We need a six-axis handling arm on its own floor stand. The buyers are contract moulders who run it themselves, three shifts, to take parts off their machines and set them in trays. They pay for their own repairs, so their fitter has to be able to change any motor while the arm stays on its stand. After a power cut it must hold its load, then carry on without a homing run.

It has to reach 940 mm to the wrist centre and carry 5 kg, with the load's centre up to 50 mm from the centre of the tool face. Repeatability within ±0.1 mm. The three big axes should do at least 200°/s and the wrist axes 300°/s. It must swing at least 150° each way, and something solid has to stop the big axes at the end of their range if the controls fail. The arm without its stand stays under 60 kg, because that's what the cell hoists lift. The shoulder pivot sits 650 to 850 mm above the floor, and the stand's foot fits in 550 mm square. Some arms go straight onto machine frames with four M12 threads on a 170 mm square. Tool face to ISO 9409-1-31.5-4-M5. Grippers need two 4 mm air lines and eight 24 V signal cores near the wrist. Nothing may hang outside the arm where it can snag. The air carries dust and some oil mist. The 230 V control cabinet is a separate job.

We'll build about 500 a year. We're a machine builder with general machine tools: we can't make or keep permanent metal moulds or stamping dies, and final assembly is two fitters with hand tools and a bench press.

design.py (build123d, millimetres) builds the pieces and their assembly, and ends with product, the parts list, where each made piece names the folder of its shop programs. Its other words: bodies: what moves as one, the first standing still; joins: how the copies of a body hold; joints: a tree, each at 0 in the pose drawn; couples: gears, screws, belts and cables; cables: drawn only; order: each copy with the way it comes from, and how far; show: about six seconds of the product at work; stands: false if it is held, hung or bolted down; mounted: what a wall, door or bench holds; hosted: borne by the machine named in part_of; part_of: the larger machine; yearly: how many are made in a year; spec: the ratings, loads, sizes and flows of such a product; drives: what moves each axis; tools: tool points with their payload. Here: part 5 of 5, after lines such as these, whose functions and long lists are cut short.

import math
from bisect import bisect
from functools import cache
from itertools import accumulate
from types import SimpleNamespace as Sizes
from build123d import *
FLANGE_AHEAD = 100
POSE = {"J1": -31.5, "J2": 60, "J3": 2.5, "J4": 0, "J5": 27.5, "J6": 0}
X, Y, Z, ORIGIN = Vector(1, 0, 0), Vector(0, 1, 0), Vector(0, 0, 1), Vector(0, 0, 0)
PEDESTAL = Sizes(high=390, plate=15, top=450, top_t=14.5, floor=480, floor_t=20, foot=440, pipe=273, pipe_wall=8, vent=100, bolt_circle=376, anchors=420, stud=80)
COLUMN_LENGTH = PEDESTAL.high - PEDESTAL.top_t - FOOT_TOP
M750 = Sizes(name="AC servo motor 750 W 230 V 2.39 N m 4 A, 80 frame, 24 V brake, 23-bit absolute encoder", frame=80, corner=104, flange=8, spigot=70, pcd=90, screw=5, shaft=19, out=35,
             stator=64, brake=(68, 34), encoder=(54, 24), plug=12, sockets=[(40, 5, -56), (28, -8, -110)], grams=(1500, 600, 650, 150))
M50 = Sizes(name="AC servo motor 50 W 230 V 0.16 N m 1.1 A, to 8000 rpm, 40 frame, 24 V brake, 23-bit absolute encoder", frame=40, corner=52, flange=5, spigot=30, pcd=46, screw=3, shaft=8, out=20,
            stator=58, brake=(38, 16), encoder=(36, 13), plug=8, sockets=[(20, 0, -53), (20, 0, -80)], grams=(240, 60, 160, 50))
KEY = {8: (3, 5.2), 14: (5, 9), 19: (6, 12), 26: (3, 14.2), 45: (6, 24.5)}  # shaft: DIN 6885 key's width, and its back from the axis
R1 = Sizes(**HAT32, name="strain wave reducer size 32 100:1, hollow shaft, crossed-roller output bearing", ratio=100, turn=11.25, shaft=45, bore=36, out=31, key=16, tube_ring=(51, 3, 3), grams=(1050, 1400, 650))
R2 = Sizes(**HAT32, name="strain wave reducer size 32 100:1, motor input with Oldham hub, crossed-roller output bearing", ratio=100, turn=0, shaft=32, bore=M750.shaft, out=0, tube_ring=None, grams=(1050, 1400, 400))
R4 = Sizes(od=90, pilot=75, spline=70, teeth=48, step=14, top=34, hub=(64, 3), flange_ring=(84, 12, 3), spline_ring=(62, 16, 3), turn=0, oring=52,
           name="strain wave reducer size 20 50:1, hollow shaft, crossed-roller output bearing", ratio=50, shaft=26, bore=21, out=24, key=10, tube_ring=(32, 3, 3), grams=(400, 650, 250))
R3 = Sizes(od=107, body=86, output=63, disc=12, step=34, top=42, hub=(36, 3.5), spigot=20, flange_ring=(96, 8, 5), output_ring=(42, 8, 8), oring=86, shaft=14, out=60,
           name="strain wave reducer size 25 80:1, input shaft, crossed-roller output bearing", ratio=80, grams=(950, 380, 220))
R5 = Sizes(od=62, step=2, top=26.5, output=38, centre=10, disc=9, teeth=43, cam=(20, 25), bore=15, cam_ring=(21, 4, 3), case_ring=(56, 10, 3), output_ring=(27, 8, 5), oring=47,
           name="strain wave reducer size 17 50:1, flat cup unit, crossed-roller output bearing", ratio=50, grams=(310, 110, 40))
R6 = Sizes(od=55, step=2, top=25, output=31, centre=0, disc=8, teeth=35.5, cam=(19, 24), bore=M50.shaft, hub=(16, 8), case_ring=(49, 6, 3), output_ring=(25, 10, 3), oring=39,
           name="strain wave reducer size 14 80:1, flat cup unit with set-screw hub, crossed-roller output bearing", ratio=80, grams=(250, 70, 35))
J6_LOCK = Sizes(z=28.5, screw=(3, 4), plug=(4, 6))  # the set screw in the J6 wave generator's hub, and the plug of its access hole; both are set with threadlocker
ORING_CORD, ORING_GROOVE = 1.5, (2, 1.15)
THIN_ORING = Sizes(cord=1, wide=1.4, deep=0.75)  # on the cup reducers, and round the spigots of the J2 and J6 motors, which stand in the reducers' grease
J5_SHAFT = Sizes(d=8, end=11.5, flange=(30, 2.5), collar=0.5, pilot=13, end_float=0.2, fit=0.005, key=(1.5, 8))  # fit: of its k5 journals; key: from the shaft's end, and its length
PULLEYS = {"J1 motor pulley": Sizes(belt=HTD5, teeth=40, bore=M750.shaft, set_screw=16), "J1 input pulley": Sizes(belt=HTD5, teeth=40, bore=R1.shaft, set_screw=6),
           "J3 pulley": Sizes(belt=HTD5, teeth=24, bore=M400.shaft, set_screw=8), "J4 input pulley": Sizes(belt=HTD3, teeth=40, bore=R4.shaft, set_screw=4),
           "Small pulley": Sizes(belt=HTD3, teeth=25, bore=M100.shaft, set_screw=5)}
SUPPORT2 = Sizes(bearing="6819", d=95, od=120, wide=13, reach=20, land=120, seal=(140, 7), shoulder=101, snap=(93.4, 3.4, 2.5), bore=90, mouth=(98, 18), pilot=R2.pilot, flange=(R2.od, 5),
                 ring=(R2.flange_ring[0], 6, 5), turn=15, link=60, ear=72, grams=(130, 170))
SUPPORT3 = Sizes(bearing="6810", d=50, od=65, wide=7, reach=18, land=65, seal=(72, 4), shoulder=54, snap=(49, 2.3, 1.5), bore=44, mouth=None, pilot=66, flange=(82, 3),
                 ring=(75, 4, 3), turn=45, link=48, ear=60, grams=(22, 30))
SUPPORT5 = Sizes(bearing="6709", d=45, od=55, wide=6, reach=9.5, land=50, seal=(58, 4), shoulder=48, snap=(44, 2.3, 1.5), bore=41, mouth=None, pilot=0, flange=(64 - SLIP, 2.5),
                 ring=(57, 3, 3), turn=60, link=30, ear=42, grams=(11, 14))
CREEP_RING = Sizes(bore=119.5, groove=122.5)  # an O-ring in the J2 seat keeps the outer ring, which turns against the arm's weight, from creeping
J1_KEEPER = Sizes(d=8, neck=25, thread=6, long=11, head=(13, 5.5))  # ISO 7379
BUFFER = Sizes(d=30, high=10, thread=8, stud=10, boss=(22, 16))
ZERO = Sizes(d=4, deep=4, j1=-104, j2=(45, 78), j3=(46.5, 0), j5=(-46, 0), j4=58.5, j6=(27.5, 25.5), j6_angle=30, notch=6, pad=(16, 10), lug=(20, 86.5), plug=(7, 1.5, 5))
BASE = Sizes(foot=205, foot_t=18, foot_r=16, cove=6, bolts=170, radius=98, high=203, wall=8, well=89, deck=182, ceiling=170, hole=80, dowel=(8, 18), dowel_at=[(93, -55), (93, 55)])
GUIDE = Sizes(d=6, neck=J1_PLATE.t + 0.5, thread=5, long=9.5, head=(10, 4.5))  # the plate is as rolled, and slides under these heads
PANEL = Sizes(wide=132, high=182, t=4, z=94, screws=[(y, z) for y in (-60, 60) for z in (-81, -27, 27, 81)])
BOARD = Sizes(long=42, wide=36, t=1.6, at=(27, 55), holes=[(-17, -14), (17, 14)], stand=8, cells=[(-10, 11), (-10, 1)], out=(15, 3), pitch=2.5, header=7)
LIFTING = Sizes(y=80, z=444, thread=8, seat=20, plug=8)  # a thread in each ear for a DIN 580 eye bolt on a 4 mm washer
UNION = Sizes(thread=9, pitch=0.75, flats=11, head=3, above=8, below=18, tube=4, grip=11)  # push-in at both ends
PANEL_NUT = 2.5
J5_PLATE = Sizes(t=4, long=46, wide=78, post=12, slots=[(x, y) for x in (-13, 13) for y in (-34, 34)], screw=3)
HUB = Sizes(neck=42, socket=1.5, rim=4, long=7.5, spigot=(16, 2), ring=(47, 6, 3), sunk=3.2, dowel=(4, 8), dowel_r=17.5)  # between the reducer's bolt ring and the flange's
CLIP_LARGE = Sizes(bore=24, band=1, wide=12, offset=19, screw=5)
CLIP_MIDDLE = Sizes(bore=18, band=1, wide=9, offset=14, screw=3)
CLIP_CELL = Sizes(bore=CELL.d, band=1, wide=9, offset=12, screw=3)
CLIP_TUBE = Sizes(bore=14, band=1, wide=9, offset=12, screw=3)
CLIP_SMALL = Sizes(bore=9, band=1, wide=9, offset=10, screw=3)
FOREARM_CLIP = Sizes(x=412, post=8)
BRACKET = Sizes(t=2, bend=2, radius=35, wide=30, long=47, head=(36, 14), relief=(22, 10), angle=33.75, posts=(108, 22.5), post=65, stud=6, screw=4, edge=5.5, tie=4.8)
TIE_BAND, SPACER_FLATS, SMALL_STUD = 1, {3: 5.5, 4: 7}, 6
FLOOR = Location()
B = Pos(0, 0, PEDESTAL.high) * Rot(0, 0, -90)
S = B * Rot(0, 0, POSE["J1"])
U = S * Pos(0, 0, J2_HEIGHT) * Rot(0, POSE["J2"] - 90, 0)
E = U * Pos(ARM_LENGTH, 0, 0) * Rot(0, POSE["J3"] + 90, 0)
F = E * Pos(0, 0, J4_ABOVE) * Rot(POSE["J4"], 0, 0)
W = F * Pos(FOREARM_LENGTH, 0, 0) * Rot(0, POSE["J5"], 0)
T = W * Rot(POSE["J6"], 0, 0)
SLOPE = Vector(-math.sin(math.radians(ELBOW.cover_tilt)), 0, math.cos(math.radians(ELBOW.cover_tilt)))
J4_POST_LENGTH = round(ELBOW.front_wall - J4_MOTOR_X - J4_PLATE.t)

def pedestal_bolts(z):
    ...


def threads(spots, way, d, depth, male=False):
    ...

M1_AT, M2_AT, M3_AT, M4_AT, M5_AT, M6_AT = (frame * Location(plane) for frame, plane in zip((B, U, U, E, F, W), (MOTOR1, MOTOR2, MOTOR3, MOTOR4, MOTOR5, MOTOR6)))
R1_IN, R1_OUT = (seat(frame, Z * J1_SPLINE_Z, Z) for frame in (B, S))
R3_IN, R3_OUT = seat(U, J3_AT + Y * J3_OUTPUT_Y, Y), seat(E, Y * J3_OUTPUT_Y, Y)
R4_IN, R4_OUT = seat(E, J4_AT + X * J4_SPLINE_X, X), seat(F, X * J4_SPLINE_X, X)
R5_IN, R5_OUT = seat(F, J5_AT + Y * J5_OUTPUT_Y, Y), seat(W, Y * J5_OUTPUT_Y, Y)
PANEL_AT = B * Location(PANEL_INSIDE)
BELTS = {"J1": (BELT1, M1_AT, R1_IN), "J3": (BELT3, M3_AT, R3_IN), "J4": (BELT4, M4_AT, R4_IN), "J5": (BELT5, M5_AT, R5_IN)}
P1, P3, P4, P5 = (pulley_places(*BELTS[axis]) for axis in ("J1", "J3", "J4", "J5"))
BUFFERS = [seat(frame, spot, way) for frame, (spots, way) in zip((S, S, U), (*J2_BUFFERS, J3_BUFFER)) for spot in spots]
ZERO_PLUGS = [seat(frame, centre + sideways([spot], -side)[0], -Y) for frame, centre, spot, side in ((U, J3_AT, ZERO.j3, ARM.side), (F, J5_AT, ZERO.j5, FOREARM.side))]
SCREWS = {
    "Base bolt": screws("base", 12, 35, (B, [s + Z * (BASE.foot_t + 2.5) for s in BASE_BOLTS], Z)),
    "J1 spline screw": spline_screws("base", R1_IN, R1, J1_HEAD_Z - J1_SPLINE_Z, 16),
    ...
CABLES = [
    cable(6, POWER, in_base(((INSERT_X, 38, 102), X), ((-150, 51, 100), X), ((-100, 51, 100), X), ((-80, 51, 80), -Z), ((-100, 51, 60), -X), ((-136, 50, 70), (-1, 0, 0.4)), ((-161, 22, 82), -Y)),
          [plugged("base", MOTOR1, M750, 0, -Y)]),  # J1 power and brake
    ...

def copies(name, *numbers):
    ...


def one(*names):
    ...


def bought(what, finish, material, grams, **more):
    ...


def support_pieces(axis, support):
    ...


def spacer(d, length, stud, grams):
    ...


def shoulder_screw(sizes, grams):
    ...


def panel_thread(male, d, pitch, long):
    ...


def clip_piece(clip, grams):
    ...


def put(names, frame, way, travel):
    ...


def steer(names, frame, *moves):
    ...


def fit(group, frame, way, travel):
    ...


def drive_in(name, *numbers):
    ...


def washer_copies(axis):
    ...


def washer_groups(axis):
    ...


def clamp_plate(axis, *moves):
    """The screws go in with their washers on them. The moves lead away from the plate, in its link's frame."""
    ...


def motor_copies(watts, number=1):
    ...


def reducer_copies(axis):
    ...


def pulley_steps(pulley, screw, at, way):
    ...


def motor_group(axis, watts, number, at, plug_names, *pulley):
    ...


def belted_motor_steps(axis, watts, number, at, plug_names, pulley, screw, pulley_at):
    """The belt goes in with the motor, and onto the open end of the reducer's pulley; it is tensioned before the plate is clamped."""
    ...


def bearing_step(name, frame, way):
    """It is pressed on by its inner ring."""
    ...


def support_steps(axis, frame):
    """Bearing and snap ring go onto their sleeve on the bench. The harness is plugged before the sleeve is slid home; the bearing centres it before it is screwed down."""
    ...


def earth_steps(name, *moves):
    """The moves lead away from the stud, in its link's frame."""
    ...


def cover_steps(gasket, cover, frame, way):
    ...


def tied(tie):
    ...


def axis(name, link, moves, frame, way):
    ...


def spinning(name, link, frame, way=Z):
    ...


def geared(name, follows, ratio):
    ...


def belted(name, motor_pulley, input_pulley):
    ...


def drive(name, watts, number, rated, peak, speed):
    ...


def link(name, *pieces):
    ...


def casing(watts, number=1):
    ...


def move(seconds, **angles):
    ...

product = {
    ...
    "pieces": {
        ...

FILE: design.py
        "J5 key": bought("parallel key DIN 6885 A {0}x{0}x{1}".format(KEY[J5_SHAFT.d][0], J5_SHAFT.key[1]), "steel", "steel C45", 0.5),
        **support_pieces("J2", SUPPORT2), **support_pieces("J3", SUPPORT3), **support_pieces("J5", SUPPORT5),
        **{f"{name} belt": bought(f"timing belt HTD {belt.length}-{PULLEYS[belt.motor].belt.pitch}M-{PULLEYS[belt.motor].belt.belt}", "black rubber", "rubber CR", round(belt.length / 30))
           for name, (belt, *_) in BELTS.items()},
        **{f"{name} O-ring": {"bought": f"ORING {bore}x{ORING_CORD}"} for name, bore in (("Size 32", R1.oring), ("J4", R4.oring), ("J2 seat", CREEP_RING.bore))},
        **{f"{name} O-ring": {"bought": f"ORING {bore}x{THIN_ORING.cord}"} for name, bore in (("J3", R3.oring), ("J5", R5.oring), ("J6", R6.oring), ("J2 motor", M750.spigot), ("J6 motor", M50.spigot))},
        "J1 seal": bought("axial face seal ring 185x190x5", "black rubber", "rubber NBR", 9),
        "J4 seal": bought("axial face seal ring 100x105x5", "black rubber", "rubber NBR", 5),
        **{name: {"bought": f"{screw.kind} M{screw.thread}x{screw.length}", "finish": "blackened steel"} for name, screw in SCREWS.items()},
        **{f"{axis} plate washer": {"bought": f"ISO7089 M{SCREWS[f'{axis} plate screw'].thread}"} for axis in BELTS},
        **{f"{name} screw": {"bought": f"ISO4026 M{pulley.belt.screw}x{pulley.set_screw}"} for name, pulley in PULLEYS.items()},
        **{name: {"bought": f"ISO4026 M{d}x{length}"} for name, (d, length) in (("J6 generator screw", J6_LOCK.screw), ("J6 access plug", J6_LOCK.plug), ("Lifting plug", (LIFTING.thread, LIFTING.plug)))},
        **{name: {"bought": f"ISO2338 {d}x{length}"} for name, (d, length) in (("Base dowel", BASE.dowel), ("Flange dowel", HUB.dowel))},
        "Stop buffer": bought(f"polyurethane stop buffer {BUFFER.d}x{BUFFER.high}, 90 Shore A, on a steel plate with M{BUFFER.thread} stud", "black rubber", "TPU", 22,
                              threads=threads([ORIGIN], Z, BUFFER.thread, BUFFER.stud, male=True)),
        "Zero plug": bought(f"push-in blanking plug for a {ZERO.d} mm hole", "black plastic", "LDPE", 0.1),
        "J1 guide screw": shoulder_screw(GUIDE, 5), "J1 block screw": shoulder_screw(J1_KEEPER, 17),
        "Anchor stud": {"bought": f"ROD M16x{PEDESTAL.stud}", "hosted": True},  # bonded 125 deep in the floor; only what stands above it is drawn
        "Anchor washer": {"bought": "ISO7089 M16"}, "Anchor nut": {"bought": "ISO4032 M16"},
        "Pedestal washer": {"bought": "ISO7089 M16"}, "Pedestal bolt": {"bought": "ISO4017 M16x35"}, "Base washer": {"bought": "ISO7089 M12"},
        "J2 bracket post": spacer(BRACKET.screw, BRACKET.post, BRACKET.stud, 21), "J4 motor post": spacer(4, J4_POST_LENGTH, 8, 6), "J5 motor post": spacer(J5_PLATE.screw, J5_PLATE.post, SMALL_STUD, 2.3),
        "Board spacer": spacer(3, BOARD.stand, PANEL.t, 1.5), "Forearm clip post": spacer(CLIP_SMALL.screw, FOREARM_CLIP.post, SMALL_STUD, 1.6),
        "Power plug": bought("servo power and brake plug, 6 pole, 250 V 15 A, keyed", "#e07b20 plastic", "PBT-GF30 V0", 9),
        "Encoder plug": bought("servo encoder plug, 7 pole, keyed", "#3a8a4a plastic", "PBT-GF30 V0", 8),
        "Small power plug": bought("servo power and brake plug, 6 pole, 250 V 5 A, keyed", "#e07b20 plastic", "PBT-GF30 V0", 4),
        "Small encoder plug": bought("miniature servo encoder plug, 7 pole, keyed", "#3a8a4a plastic", "PBT-GF30 V0", 4),
        "Power connector": bought("heavy-duty bulkhead connector 16B, 32 poles and earth, 500 V 16 A", "grey paint", "aluminium A380", 290),
        "Signal connector": bought("heavy-duty bulkhead connector 16B, modular, 51 signal poles and 2 air contacts", "grey paint", "aluminium A380", 280),
        "Cell": bought("primary lithium cell ER14505 3.6 V 2.4 Ah with leads and plug", "#1f6fb5 plastic", "stainless steel 304", 19),
        "User socket": bought("M12 panel socket, 8 pole, 30 V 2 A", "nickel", "brass C360", 12, threads=panel_thread(True, 12, 1, 11)),
        "User socket nut": bought("flat panel nut M12x1", "nickel", "brass C360", 2, threads=panel_thread(False, 12, 1, PANEL_NUT)),
        "Air union": bought("push-in bulkhead union M9x0.75 for 4 mm tube, 10 bar", "nickel", "brass C360", 8, threads=panel_thread(True, UNION.thread, UNION.pitch, UNION.below)),
        "Air union nut": bought("flat panel nut M9x0.75", "nickel", "brass C360", 1, threads=panel_thread(False, UNION.thread, UNION.pitch, PANEL_NUT)),
        "Shoulder clip": clip_piece(CLIP_LARGE, 11), "Arm clip": clip_piece(CLIP_MIDDLE, 6), "Forearm clip": clip_piece(CLIP_SMALL, 4), "Cell clip": clip_piece(CLIP_CELL, 5),
        "Base clip": clip_piece(CLIP_LARGE, 11), "Elbow clip": clip_piece(CLIP_MIDDLE, 6), "Tube clip": clip_piece(CLIP_TUBE, 5), "Wrist clip": clip_piece(CLIP_SMALL, 4),
        **{name: bought(f"cable tie 120x{BRACKET.tie}, heat stabilised", "black plastic", "PA6", 0.6) for name in ("J2 tie", "J2 second tie")},
        "Earth terminal": bought("crimp ring terminal DIN 46234 4-2.5", "tin", "copper", 1), "Earth washer": bought("serrated lock washer DIN 6798 A4.3", "zinc steel", "spring steel", 0.1),
        "Arm earth terminal": bought("crimp ring terminal DIN 46234 4-6", "tin", "copper", 1.5),
    },
    "bodies": {
        "base": one("Base"),
        "J1 rotor": one("750 W rotor-1", "J1 motor pulley", "J1 motor pulley screw"),
        "J1 input": one("J1 wave generator", "J1 input pulley", "J1 input pulley screw"),
        "shoulder": link("shoulder", "Shoulder", "J1 flexspline", "J1 cable tube", "J1 stop dog", "J2 flexspline", "J2 sleeve", "J2 inner ring", "J2 snap ring", "Shoulder clip",
                         *copies("Stop buffer", 1, 2, 3, 4), *copies("Lifting plug", 1, 2),
                         "Earth washer-2", "Earth terminal-2", "Shoulder gasket-1", "Shoulder gasket-2", "Shoulder cover-1", "Shoulder cover-2"),
        "upper arm": link("upper arm", "Upper arm", "J2 circular spline", "Size 32 O-ring-2", "J2 motor O-ring", "J2 outer ring", "J2 seal", *casing(750, 2), "Power plug-2", "Encoder plug-2",
                          "J3 circular spline", "J3 O-ring", "J3 stop block", "J3 sleeve", "J3 inner ring", "J3 snap ring", *casing(400), "Power plug-3", "Encoder plug-3", "J3 motor plate", "J3 belt",
                          "J2 seat O-ring", *copies("J2 bracket post", 1, 2, 3, 4), *copies("J2 harness bracket", 1, 2), "J2 tie", "J2 second tie", *washer_copies("J3"),
                          "Stop buffer-5", "Zero plug-1", "Earth washer-6", "Arm earth terminal", "Arm clip", "Arm gasket-1", "Arm gasket-2", "Belt cover", "Cable cover"),
        "J2 rotor": link("J2 rotor", "750 W rotor-2", "J2 wave generator"),
        "J3 rotor": one("400 W rotor", "J3 pulley-1", "J3 pulley screw-1"),
        "J3 input": one("J3 wave generator", "J3 pulley-2", "J3 pulley screw-2"),
        "elbow": link("elbow", "Elbow", "J3 flexspline", "J3 outer ring", "J3 seal", "J4 circular spline", "J4 O-ring", "J4 seal", *casing(100, 1), "Small power plug-1", "Small encoder plug-1",
                      "J4 motor plate", *washer_copies("J4"), "J4 motor post-1", "J4 motor post-2", "J4 belt", "J3 stop pad", "Elbow clip", "Earth washer-4", "Earth terminal-4", "Elbow gasket", "Elbow cover"),
        "J4 rotor": one("100 W rotor-1", "Small pulley-1", "Small pulley screw-1"),
        "J4 input": one("J4 wave generator", "J4 input pulley", "J4 input pulley screw"),
        "forearm": link("forearm", "Forearm", "J4 flexspline", "J4 cable tube", "J5 circular spline", "J5 O-ring", *casing(100, 2), "Small power plug-2", "Small encoder plug-2",
                        "J5 input housing", "J5 input outer ring", "J5 bearing housing", "J5 outer ring", "J5 seal", *copies("J5 motor post", 1, 2, 3, 4), "Forearm clip post",
                        "J5 motor plate", *washer_copies("J5"), "J5 belt", "Forearm clip", "User gasket", "User plate", "User socket", "User socket nut", *copies("Air union", 1, 2), *copies("Air union nut", 1, 2),
                        "Tube clip", "Zero plug-2", "Earth washer-5", "Earth terminal-5", "Forearm gasket-1", "Forearm gasket-2", "J5 belt cover", "Forearm cover"),
        "J5 rotor": one("100 W rotor-2", "Small pulley-2", "Small pulley screw-2"),
        "J5 input": link("J5 input", "J5 wave generator", "J5 input shaft", "J5 key", "J5 input inner ring", "J5 pilot inner ring", "Small pulley-3", "Small pulley screw-3"),
        "wrist": link("wrist", "Wrist", "J5 flexspline", "J5 pilot outer ring", "J5 sleeve", "J5 inner ring", "J5 snap ring", "Wrist clip", "Hatch gasket", "Wrist hatch",
                      "J6 adapter", "J6 circular spline", "J6 O-ring", *casing(50), "Small power plug-3", "Small encoder plug-3", "J6 access plug", "J6 motor O-ring"),
        "J6 rotor": one("50 W rotor", "J6 wave generator", "J6 generator screw"),
        "flange": link("flange", "Tool flange", "Flange hub", "Flange dowel", "J6 flexspline"),
    },
    "joins": [
        # 8 mm MAG fillet welds, whose beads are left out
        *([*one(a, b), "weld"] for a, b in (("Column", "Foot ring"), ("Column", "Top plate"))),
        *([gusset, piece, "weld"] for gusset in copies("Gusset", 1, 2, 3, 4) for piece in one("Column", "Foot ring", "Top plate")),
        *([*one(a, b), "press"] for a, b in (
            # m6 in H7; the next piece keeps each from coming out
            ("Base dowel-1", "Top plate"), ("Base dowel-2", "Top plate"), ("Flange dowel", "Flange hub"),
            ("Zero plug-1", "Upper arm"), ("Zero plug-2", "Forearm"),
            # seals and inner rings, each against its shoulder
            ("J2 seal", "Upper arm"), ("J3 seal", "Elbow"), ("J5 seal", "J5 bearing housing"), *((f"{name} inner ring", f"{name} sleeve") for name in ("J2", "J3", "J5")),
            ("J5 input inner ring", "J5 input shaft"), ("J5 pilot inner ring", "J5 input shaft"),
            # each plug is pushed in and held by its own latch
            ("Power plug-1", "750 W stator-1"), ("Power plug-2", "750 W stator-2"), ("Power plug-3", "400 W brake"),
            ("Encoder plug-1", "750 W encoder-1"), ("Encoder plug-2", "750 W encoder-2"), ("Encoder plug-3", "400 W encoder"),
            ("Small power plug-1", "100 W stator-1"), ("Small power plug-2", "100 W stator-2"), ("Small power plug-3", "50 W stator"),
            ("Small encoder plug-1", "100 W encoder-1"), ("Small encoder plug-2", "100 W encoder-2"), ("Small encoder plug-3", "50 W encoder"))),
        *([f"Cell-{k}", f"Cell clip-{k}", "clamp"] for k in (1, 2)),
        *([*one(pad, housing), "glue"] for pad, housing in (("J1 stop pad-1", "Base"), ("J1 stop pad-2", "Base"), ("J3 stop pad", "Elbow"))),
        *([*one(f"{name} snap ring", f"{name} sleeve"), "snap"] for name in ("J2", "J3", "J5")),
        [*one("J2 tie", "J2 harness bracket-1"), "tie"], [*one("J2 second tie", "J2 harness bracket-2"), "tie"],
    ],
    # The ranges are the controller's. Buffered stops hold J1 to J3 just beyond them; the controller also keeps the wrist off the base and the pedestal.
    # With J3 folded past 76 degrees, it bars the turns of J4 and J5 that would bring the J5 belt cover or the tool flange against the upper arm.
    "joints": [
        axis("J1", "base", "shoulder", S, Z), axis("J2", "shoulder", "upper arm", U, Y), axis("J3", "upper arm", "elbow", E, Y),
        axis("J4", "elbow", "forearm", F, X), axis("J5", "forearm", "wrist", W, Y), axis("J6", "wrist", "flange", T, X),
        spinning("J1 input", "base", R1_IN), spinning("J1 rotor", "base", M1_AT), spinning("J2 rotor", "upper arm", M2_AT),
        spinning("J3 input", "upper arm", R3_IN), spinning("J3 rotor", "upper arm", M3_AT), spinning("J4 input", "elbow", R4_IN), spinning("J4 rotor", "elbow", M4_AT),
        spinning("J5 input", "forearm", R5_IN), spinning("J5 rotor", "forearm", M5_AT), spinning("J6 rotor", "wrist", M6_AT),
    ],
    "couples": [
        geared("J1", "J1 input", -R1.ratio), belted("J1", "J1 motor pulley", "J1 input pulley"),
        geared("J2", "J2 rotor", R2.ratio),
        geared("J3", "J3 input", -R3.ratio), belted("J3", "J3 pulley-1", "J3 pulley-2"),
        geared("J4", "J4 input", -R4.ratio), belted("J4", "Small pulley-1", "J4 input pulley"),
        geared("J5", "J5 input", -R5.ratio), belted("J5", "Small pulley-2", "Small pulley-3"),
        geared("J6", "J6 rotor", -R6.ratio),
    ],
    # Rated: the motor's torque through its gearing at 66 to 75%, or the reducer's rating if that is less (J6).
    # Peak: what the reducer bears, or three times the motor's rating if that is less.
    "drives": [drive("J1", 750, 1, 170, 430, 237), drive("J2", 750, 2, 178, 430, 267), drive("J3", 400, 1, 72, 178, 370),
               drive("J4", 100, 1, 17, 55, 337), drive("J5", 100, 2, 11, 23, 600), drive("J6", 50, 1, 5.4, 16, 588)],
    "tools": [{"on": "Tool flange-1", "at": tuple((T * Pos(X * FLANGE_AHEAD)).position), "payload_kg": 5}],
    # Supply and drivers stand in the controller's cabinet; its two cables plug into the base.
    # Motor rail: 230 V AC, through a 16 A breaker and the main contactor to a 325 V DC link and six servo drivers. The stop buttons on cabinet and pendant drop
    #   the contactor, the drivers' safe torque off and the brake outputs.
    # Brake rail: 24 V DC, 5 A, from the cabinet's supply, one relay output for each brake. Encoder rail: 5 V, 0.2 A from each driver.
    # Battery rail: 3.6 V, 0.3 mA, from either cell through the battery board's diodes and resettable fuse to the signal connector, and in each encoder lead to its encoder.
    # Power connector (16 A a pole), one lead for each motor with U, V, W, earth and a brake pair:
    #   J1, J2: 750 W drivers, 4 A rated, 12 A peak, 0.75 mm2, brakes 0.42 A.   J3: 400 W driver, 2.4 A, 7.2 A peak, 0.5 mm2, brake 0.36 A.
    #   J4, J5, J6: 100 W drivers, 1.1 A, 3.3 A peak, 0.25 mm2, brakes 0.3 A. The J6 lead's earth core, 0.75 mm2, also earths the wrist, in which nothing else is live.
    #   Its earth screws have 1.5 mm2 wires to the studs of connector plate, base, shoulder and upper arm; from that one, others go on to elbow and forearm. No link has over 0.08 ohm.
    # Signal connector: one lead for each encoder (5 V, battery and an RS-485 pair, to its driver's encoder input), the user lead (8 cores, 24 V, 0.5 A each,
    #   from the cabinet's inputs and outputs to the forearm's socket), and two air lines, 6 bar.
    "cables": CABLES,
    "order": [
        # pedestal
        {"put": one("Floor plate")},
        *(put(copies(name, 1, 2, 3, 4), FLOOR, Z, 90) for name in ("Anchor stud", "Anchor washer", "Anchor nut")),
        {"group": "pedestal", "steps": [{"put": one("Foot ring")}, put("Column", FLOOR, Z, 30), put(copies("Gusset", 1, 2, 3, 4), FLOOR, Z, COLUMN_LENGTH + 10), put("Top plate", FLOOR, Z, 30)]},
        fit("pedestal", FLOOR, Z, 90),
        *(steer([f"{name}-{k}"], FLOOR, Z * 45, spot.normalized() * 150) for k, spot in enumerate(pedestal_bolts(0), 1) for name in ("Pedestal washer", "Pedestal bolt")),
        put(copies("Base dowel", 1, 2), B, Z, 20),
        # base, shoulder and J1
        {"group": "J1 reducer", "steps": [{"put": reducer_copies("J1")}, put("J1 cable tube", B, Z, 100), drive_in("J1 tube screw"),
                                          *pulley_steps("J1 input pulley-1", "J1 input pulley screw", P1[1], Z), put("Size 32 O-ring-1", B, -Z, 50)]},
        {"group": "shoulder", "steps": [{"put": one("Shoulder")}, put("J1 stop dog", S, -Z, 20), drive_in("J1 dog screw"), fit("J1 reducer", S, -Z, 40), drive_in("J1 flange screw"),
                                        *(put(f"Stop buffer-{k}", place, Z, 15) for k, place in enumerate(BUFFERS[:4], 1))]},
        motor_group("J1", 750, 1, M1_AT, ["Power plug-1", "Encoder plug-1"], *pulley_steps("J1 motor pulley-1", "J1 motor pulley screw", P1[0], Z)), *washer_groups("J1"),
        {"group": "base", "steps": [{"put": one("Base")}, put(copies("J1 stop pad", 1, 2), B, Z, 55), put("J1 stop block", B, Z, 55), put(copies("J1 block screw", 1, 2), B, Z, 65), put("J1 seal", B, Z, 10),
                                    fit("shoulder", B, Z, 80), drive_in("J1 spline screw"), put("J1 belt", B, -Z, 170),
                                    fit("J1 motor", B, -Z, 185), put(copies("J1 guide screw", 1, 2), B, -Z, 165), *clamp_plate("J1"),
                                    put("Base clip", B, -Z, 160), drive_in("Base clip screw"), *earth_steps("Base earth screw", -Z * 160)]},
        fit("base", B, Z, 30),
        put(copies("Base washer", 1, 2, 3, 4), B, Z, 20), drive_in("Base bolt"), put(copies("Lifting plug", 1, 2), S, Z, 12),
        # upper arm and J2
        put("Upper arm", U, X, 190), put("Stop buffer-5", BUFFERS[4], Z, 15),
        {"group": "J2 reducer", "steps": [{"put": reducer_copies("J2")}, put("Size 32 O-ring-2", U, -Y, 10)]},
        fit("J2 reducer", U, Y, 50), drive_in("J2 flange screw"), drive_in("J2 spline screw"), put(copies("J2 bracket post", 1, 2, 3, 4), U, -Y, 160),
        {"group": "J2 motor", "steps": [{"put": motor_copies(750, 2)}, put(["Power plug-2", "Encoder plug-2"], M2_AT, X, 15), put("J2 motor O-ring", U, Y, 40)]},
        fit("J2 motor", U, -Y, 190), drive_in("J2 motor screw"), drive_in("J2 generator screw"),
        put(copies("J2 harness bracket", 1, 2), U, -Y, 90), drive_in("J2 bracket screw"), tied("J2 tie"), tied("J2 second tie"), put("J2 seat O-ring", U, -Y, 60),
        *support_steps("J2", U), put("Shoulder clip", S, -Y, 30), drive_in("J2 sleeve screw"), *earth_steps("Shoulder earth screw"),
        # elbow and J3
        {"group": "elbow", "steps": [{"put": one("Elbow")}, put("J3 stop pad", E, -Y, 30)]},
        fit("elbow", U, X, 140), put("J3 stop block", U, -Y, 40), drive_in("J3 stop screw"),
        {"group": "J3 reducer", "steps": [{"put": reducer_copies("J3")}, put("J3 O-ring", U, -Y, 45), *pulley_steps("J3 pulley-2", "J3 pulley screw-2", P3[1], Z)]},
        fit("J3 reducer", U, Y, 45), drive_in("J3 flange screw"), drive_in("J3 output screw"),
        *support_steps("J3", U), drive_in("J3 sleeve screw"),
        *belted_motor_steps("J3", 400, 1, M3_AT, ["Power plug-3", "Encoder plug-3"], "J3 pulley-1", "J3 pulley screw-1", P3[0]),
        # forearm and J4
        put("J4 seal", E, X, 10), put(copies("J4 motor post", 1, 2), E, -X, 240),
        {"group": "J4 reducer", "steps": [{"put": reducer_copies("J4")}, put("J4 cable tube", F, X, 80), drive_in("J4 tube screw"),
                                          *pulley_steps("J4 input pulley-1", "J4 input pulley screw", P4[1], Z), put("J4 O-ring", E, -X, 40)]},
        {"group": "forearm", "steps": [{"put": one("Forearm")}, fit("J4 reducer", F, -X, 40), drive_in("J4 flange screw")]},
        fit("forearm", E, X, 50), put(copies("J4 spline screw"), E, -X, 250), *earth_steps("Elbow earth screw", -X * 100, Y * 20, -X * 130),
        steer(one("J4 belt"), E, -X * 25, Z * 15, -X * 200),
        motor_group("J4", 100, 1, M4_AT, ["Small power plug-1", "Small encoder plug-1"], *pulley_steps("Small pulley-1", "Small pulley screw-1", P4[0], Z)),
        steer(["@J4 motor"], E, -X * 9, (-8, 0, 8), (-6, 0, 8.5), -X * 130, (-80, 0, 30)), *washer_groups("J4"), *clamp_plate("J4", -X * 30, Z * 5, -X * 190),
        # wrist, J5 and J6
        put("Wrist", F, X, 125),
        {"group": "J5 input", "steps": [{"put": one("J5 input shaft")}, bearing_step("J5 pilot", F, -Y)]},
        {"group": "J5 reducer", "steps": [{"put": reducer_copies("J5")}, fit("J5 input", F, Y, 35), drive_in("J5 generator screw"), bearing_step("J5 input", F, Y),
                                          put("J5 O-ring", F, Y, 25), put("J5 input housing", F, Y, 40), drive_in("J5 case screw"),
                                          put("J5 key", F, X, 10), *pulley_steps("Small pulley-3", "Small pulley screw-3", P5[1], Z)]},
        fit("J5 reducer", F, Y, 45), drive_in("J5 flange screw"), drive_in("J5 output screw"),
        {"group": "J6 motor", "steps": [{"put": one("J6 adapter")}, put("J6 motor O-ring", W, -X, 10), put(motor_copies(50), W, -X, 30), drive_in("J6 motor screw")]},
        fit("J6 motor", W, X, 115), put(copies("J6 adapter screw"), W, X, 35),
        {"group": "J6 reducer", "steps": [{"put": reducer_copies("J6")}, put("J6 O-ring", W, -X, 12)]},
        fit("J6 reducer", W, X, 25), drive_in("J6 housing screw"), put("J6 generator screw", W, -Z, 32), put("J6 access plug", W, -Z, 10),
        put(["Small power plug-3", "Small encoder plug-3"], W, -Z, 25), put("Wrist clip", W, -Y, 30), put("Wrist clip screw", W, -Y, 35),
        put("J5 sleeve", W, -Y, 25), put(copies("J5 sleeve screw"), W, -Y, 30),
        {"group": "J5 support", "steps": [{"put": one("J5 bearing housing")}, put("J5 seal", F, Y, 10)]},
        fit("J5 support", F, -Y, 25), bearing_step("J5", F, -Y), put("J5 snap ring", F, -Y, 10), drive_in("J5 housing screw"),
        put(copies("J5 motor post", 1, 2, 3, 4), F, Y, 10),
        steer(one("Tube clip"), F, Z * 4, X * 70, -Y * 70), put("Tube clip screw", F, Z, 95),
        *belted_motor_steps("J5", 100, 2, M5_AT, ["Small power plug-2", "Small encoder plug-2"], "Small pulley-2", "Small pulley screw-2", P5[0]),
        # the dowel is pressed in on the bench, so that no force goes through the J6 reducer
        {"group": "flange hub", "steps": [{"put": one("Flange hub")}, put("Flange dowel", T, X, 12)]},
        fit("flange hub", T, X, 15), drive_in("J6 output screw"), put("Tool flange", T, X, 15), drive_in("Flange screw"),
        # harness clips, earth studs, connector plates
        put("Arm clip", U, -Y, 20), drive_in("Arm clip screw"), *earth_steps("Arm earth screw"), put("Elbow clip", E, SLOPE, 60), drive_in("Elbow clip screw"),
        put("Forearm clip post", F, -Y, 10), put("Forearm clip", F, -Y, 30), drive_in("Forearm clip screw"), *earth_steps("Forearm earth screw"),
        {"group": "user plate", "steps": [{"put": one("User plate")}, put("User socket", F, Z, 20), put("User socket nut", F, -Z, 15),
                                          put(copies("Air union", 1, 2), F, Z, 22), put(copies("Air union nut", 1, 2), F, -Z, 22)]},
        put("User gasket", F, Z, 15), fit("user plate", F, Z, 32), drive_in("User plate screw"),
        {"group": "connector plate", "steps": [
            {"put": one("Connector plate")}, put(["Power connector", "Signal connector"], PANEL_AT, Z, 30), drive_in("Connector screw"),
            put(copies("Cell clip", 1, 2), PANEL_AT, -Z, 25), put(copies("Cell", 1, 2), PANEL_AT, -X, 60), drive_in("Cell clip screw"),
            *earth_steps("Earth screw"),
            put(copies("Board spacer", 1, 2), PANEL_AT, -Z, 10), put("Battery board", PANEL_AT, -Z, 15), drive_in("Board screw")]},
        put("Connector gasket", PANEL_AT, Z, 10), fit("connector plate", PANEL_AT, Z, 35), drive_in("Panel screw"),
        # covers, once the axes are zeroed
        *(put(f"Zero plug-{k}", place, Z, 10) for k, place in enumerate(ZERO_PLUGS, 1)),
        *cover_steps("Shoulder gasket-1", "Shoulder cover-1", S, Y), drive_in("Shoulder cover screw", *range(1, 7)),
        *cover_steps("Shoulder gasket-2", "Shoulder cover-2", S, -Y), drive_in("Shoulder cover screw", *range(7, 13)),
        *cover_steps("Arm gasket-1", "Belt cover", U, Y), drive_in("Arm cover screw", *range(1, 7)),
        *cover_steps("Arm gasket-2", "Cable cover", U, -Y), drive_in("Arm cover screw", *range(7, 13)),
        *cover_steps("Elbow gasket", "Elbow cover", E, SLOPE), drive_in("Elbow cover screw"),
        *cover_steps("Forearm gasket-1", "J5 belt cover", F, Y), drive_in("Forearm cover screw", *range(1, 6)),
        *cover_steps("Forearm gasket-2", "Forearm cover", F, -Y), drive_in("Forearm cover screw", *range(6, 11)),
        put("Hatch gasket", W, -Z, 12), put("Wrist hatch", W, -Z, 12), drive_in("Hatch screw"),
    ],
    "show": [
        move(0.8, J2=72, J3=2, J5=16),
        move(1.2, J2=15, J3=5, J5=70),
        move(1.6, J1=140, J2=5, J3=-20, J4=90, J5=-45, J6=180),
        move(1.2, J2=65, J3=0, J4=0, J5=25, J6=360),
        move(0.8, J2=20, J3=0, J5=70),
        move(1.6, **POSE),
    ],
    "stands": False,
    "mounted": one("Floor plate") + copies("Anchor stud", 1, 2, 3, 4),
    "part_of": "robot cell",
    # 53 kg for the arm; the pedestal's 106 kg is an estimate from its plates.
    "spec": {"grams": 53000 + 106000, "volts": 230, "mates": [["Tool flange-1", "PCD 31.5"], ["Base-1", f"holes {BASE.bolts}"]]},
}
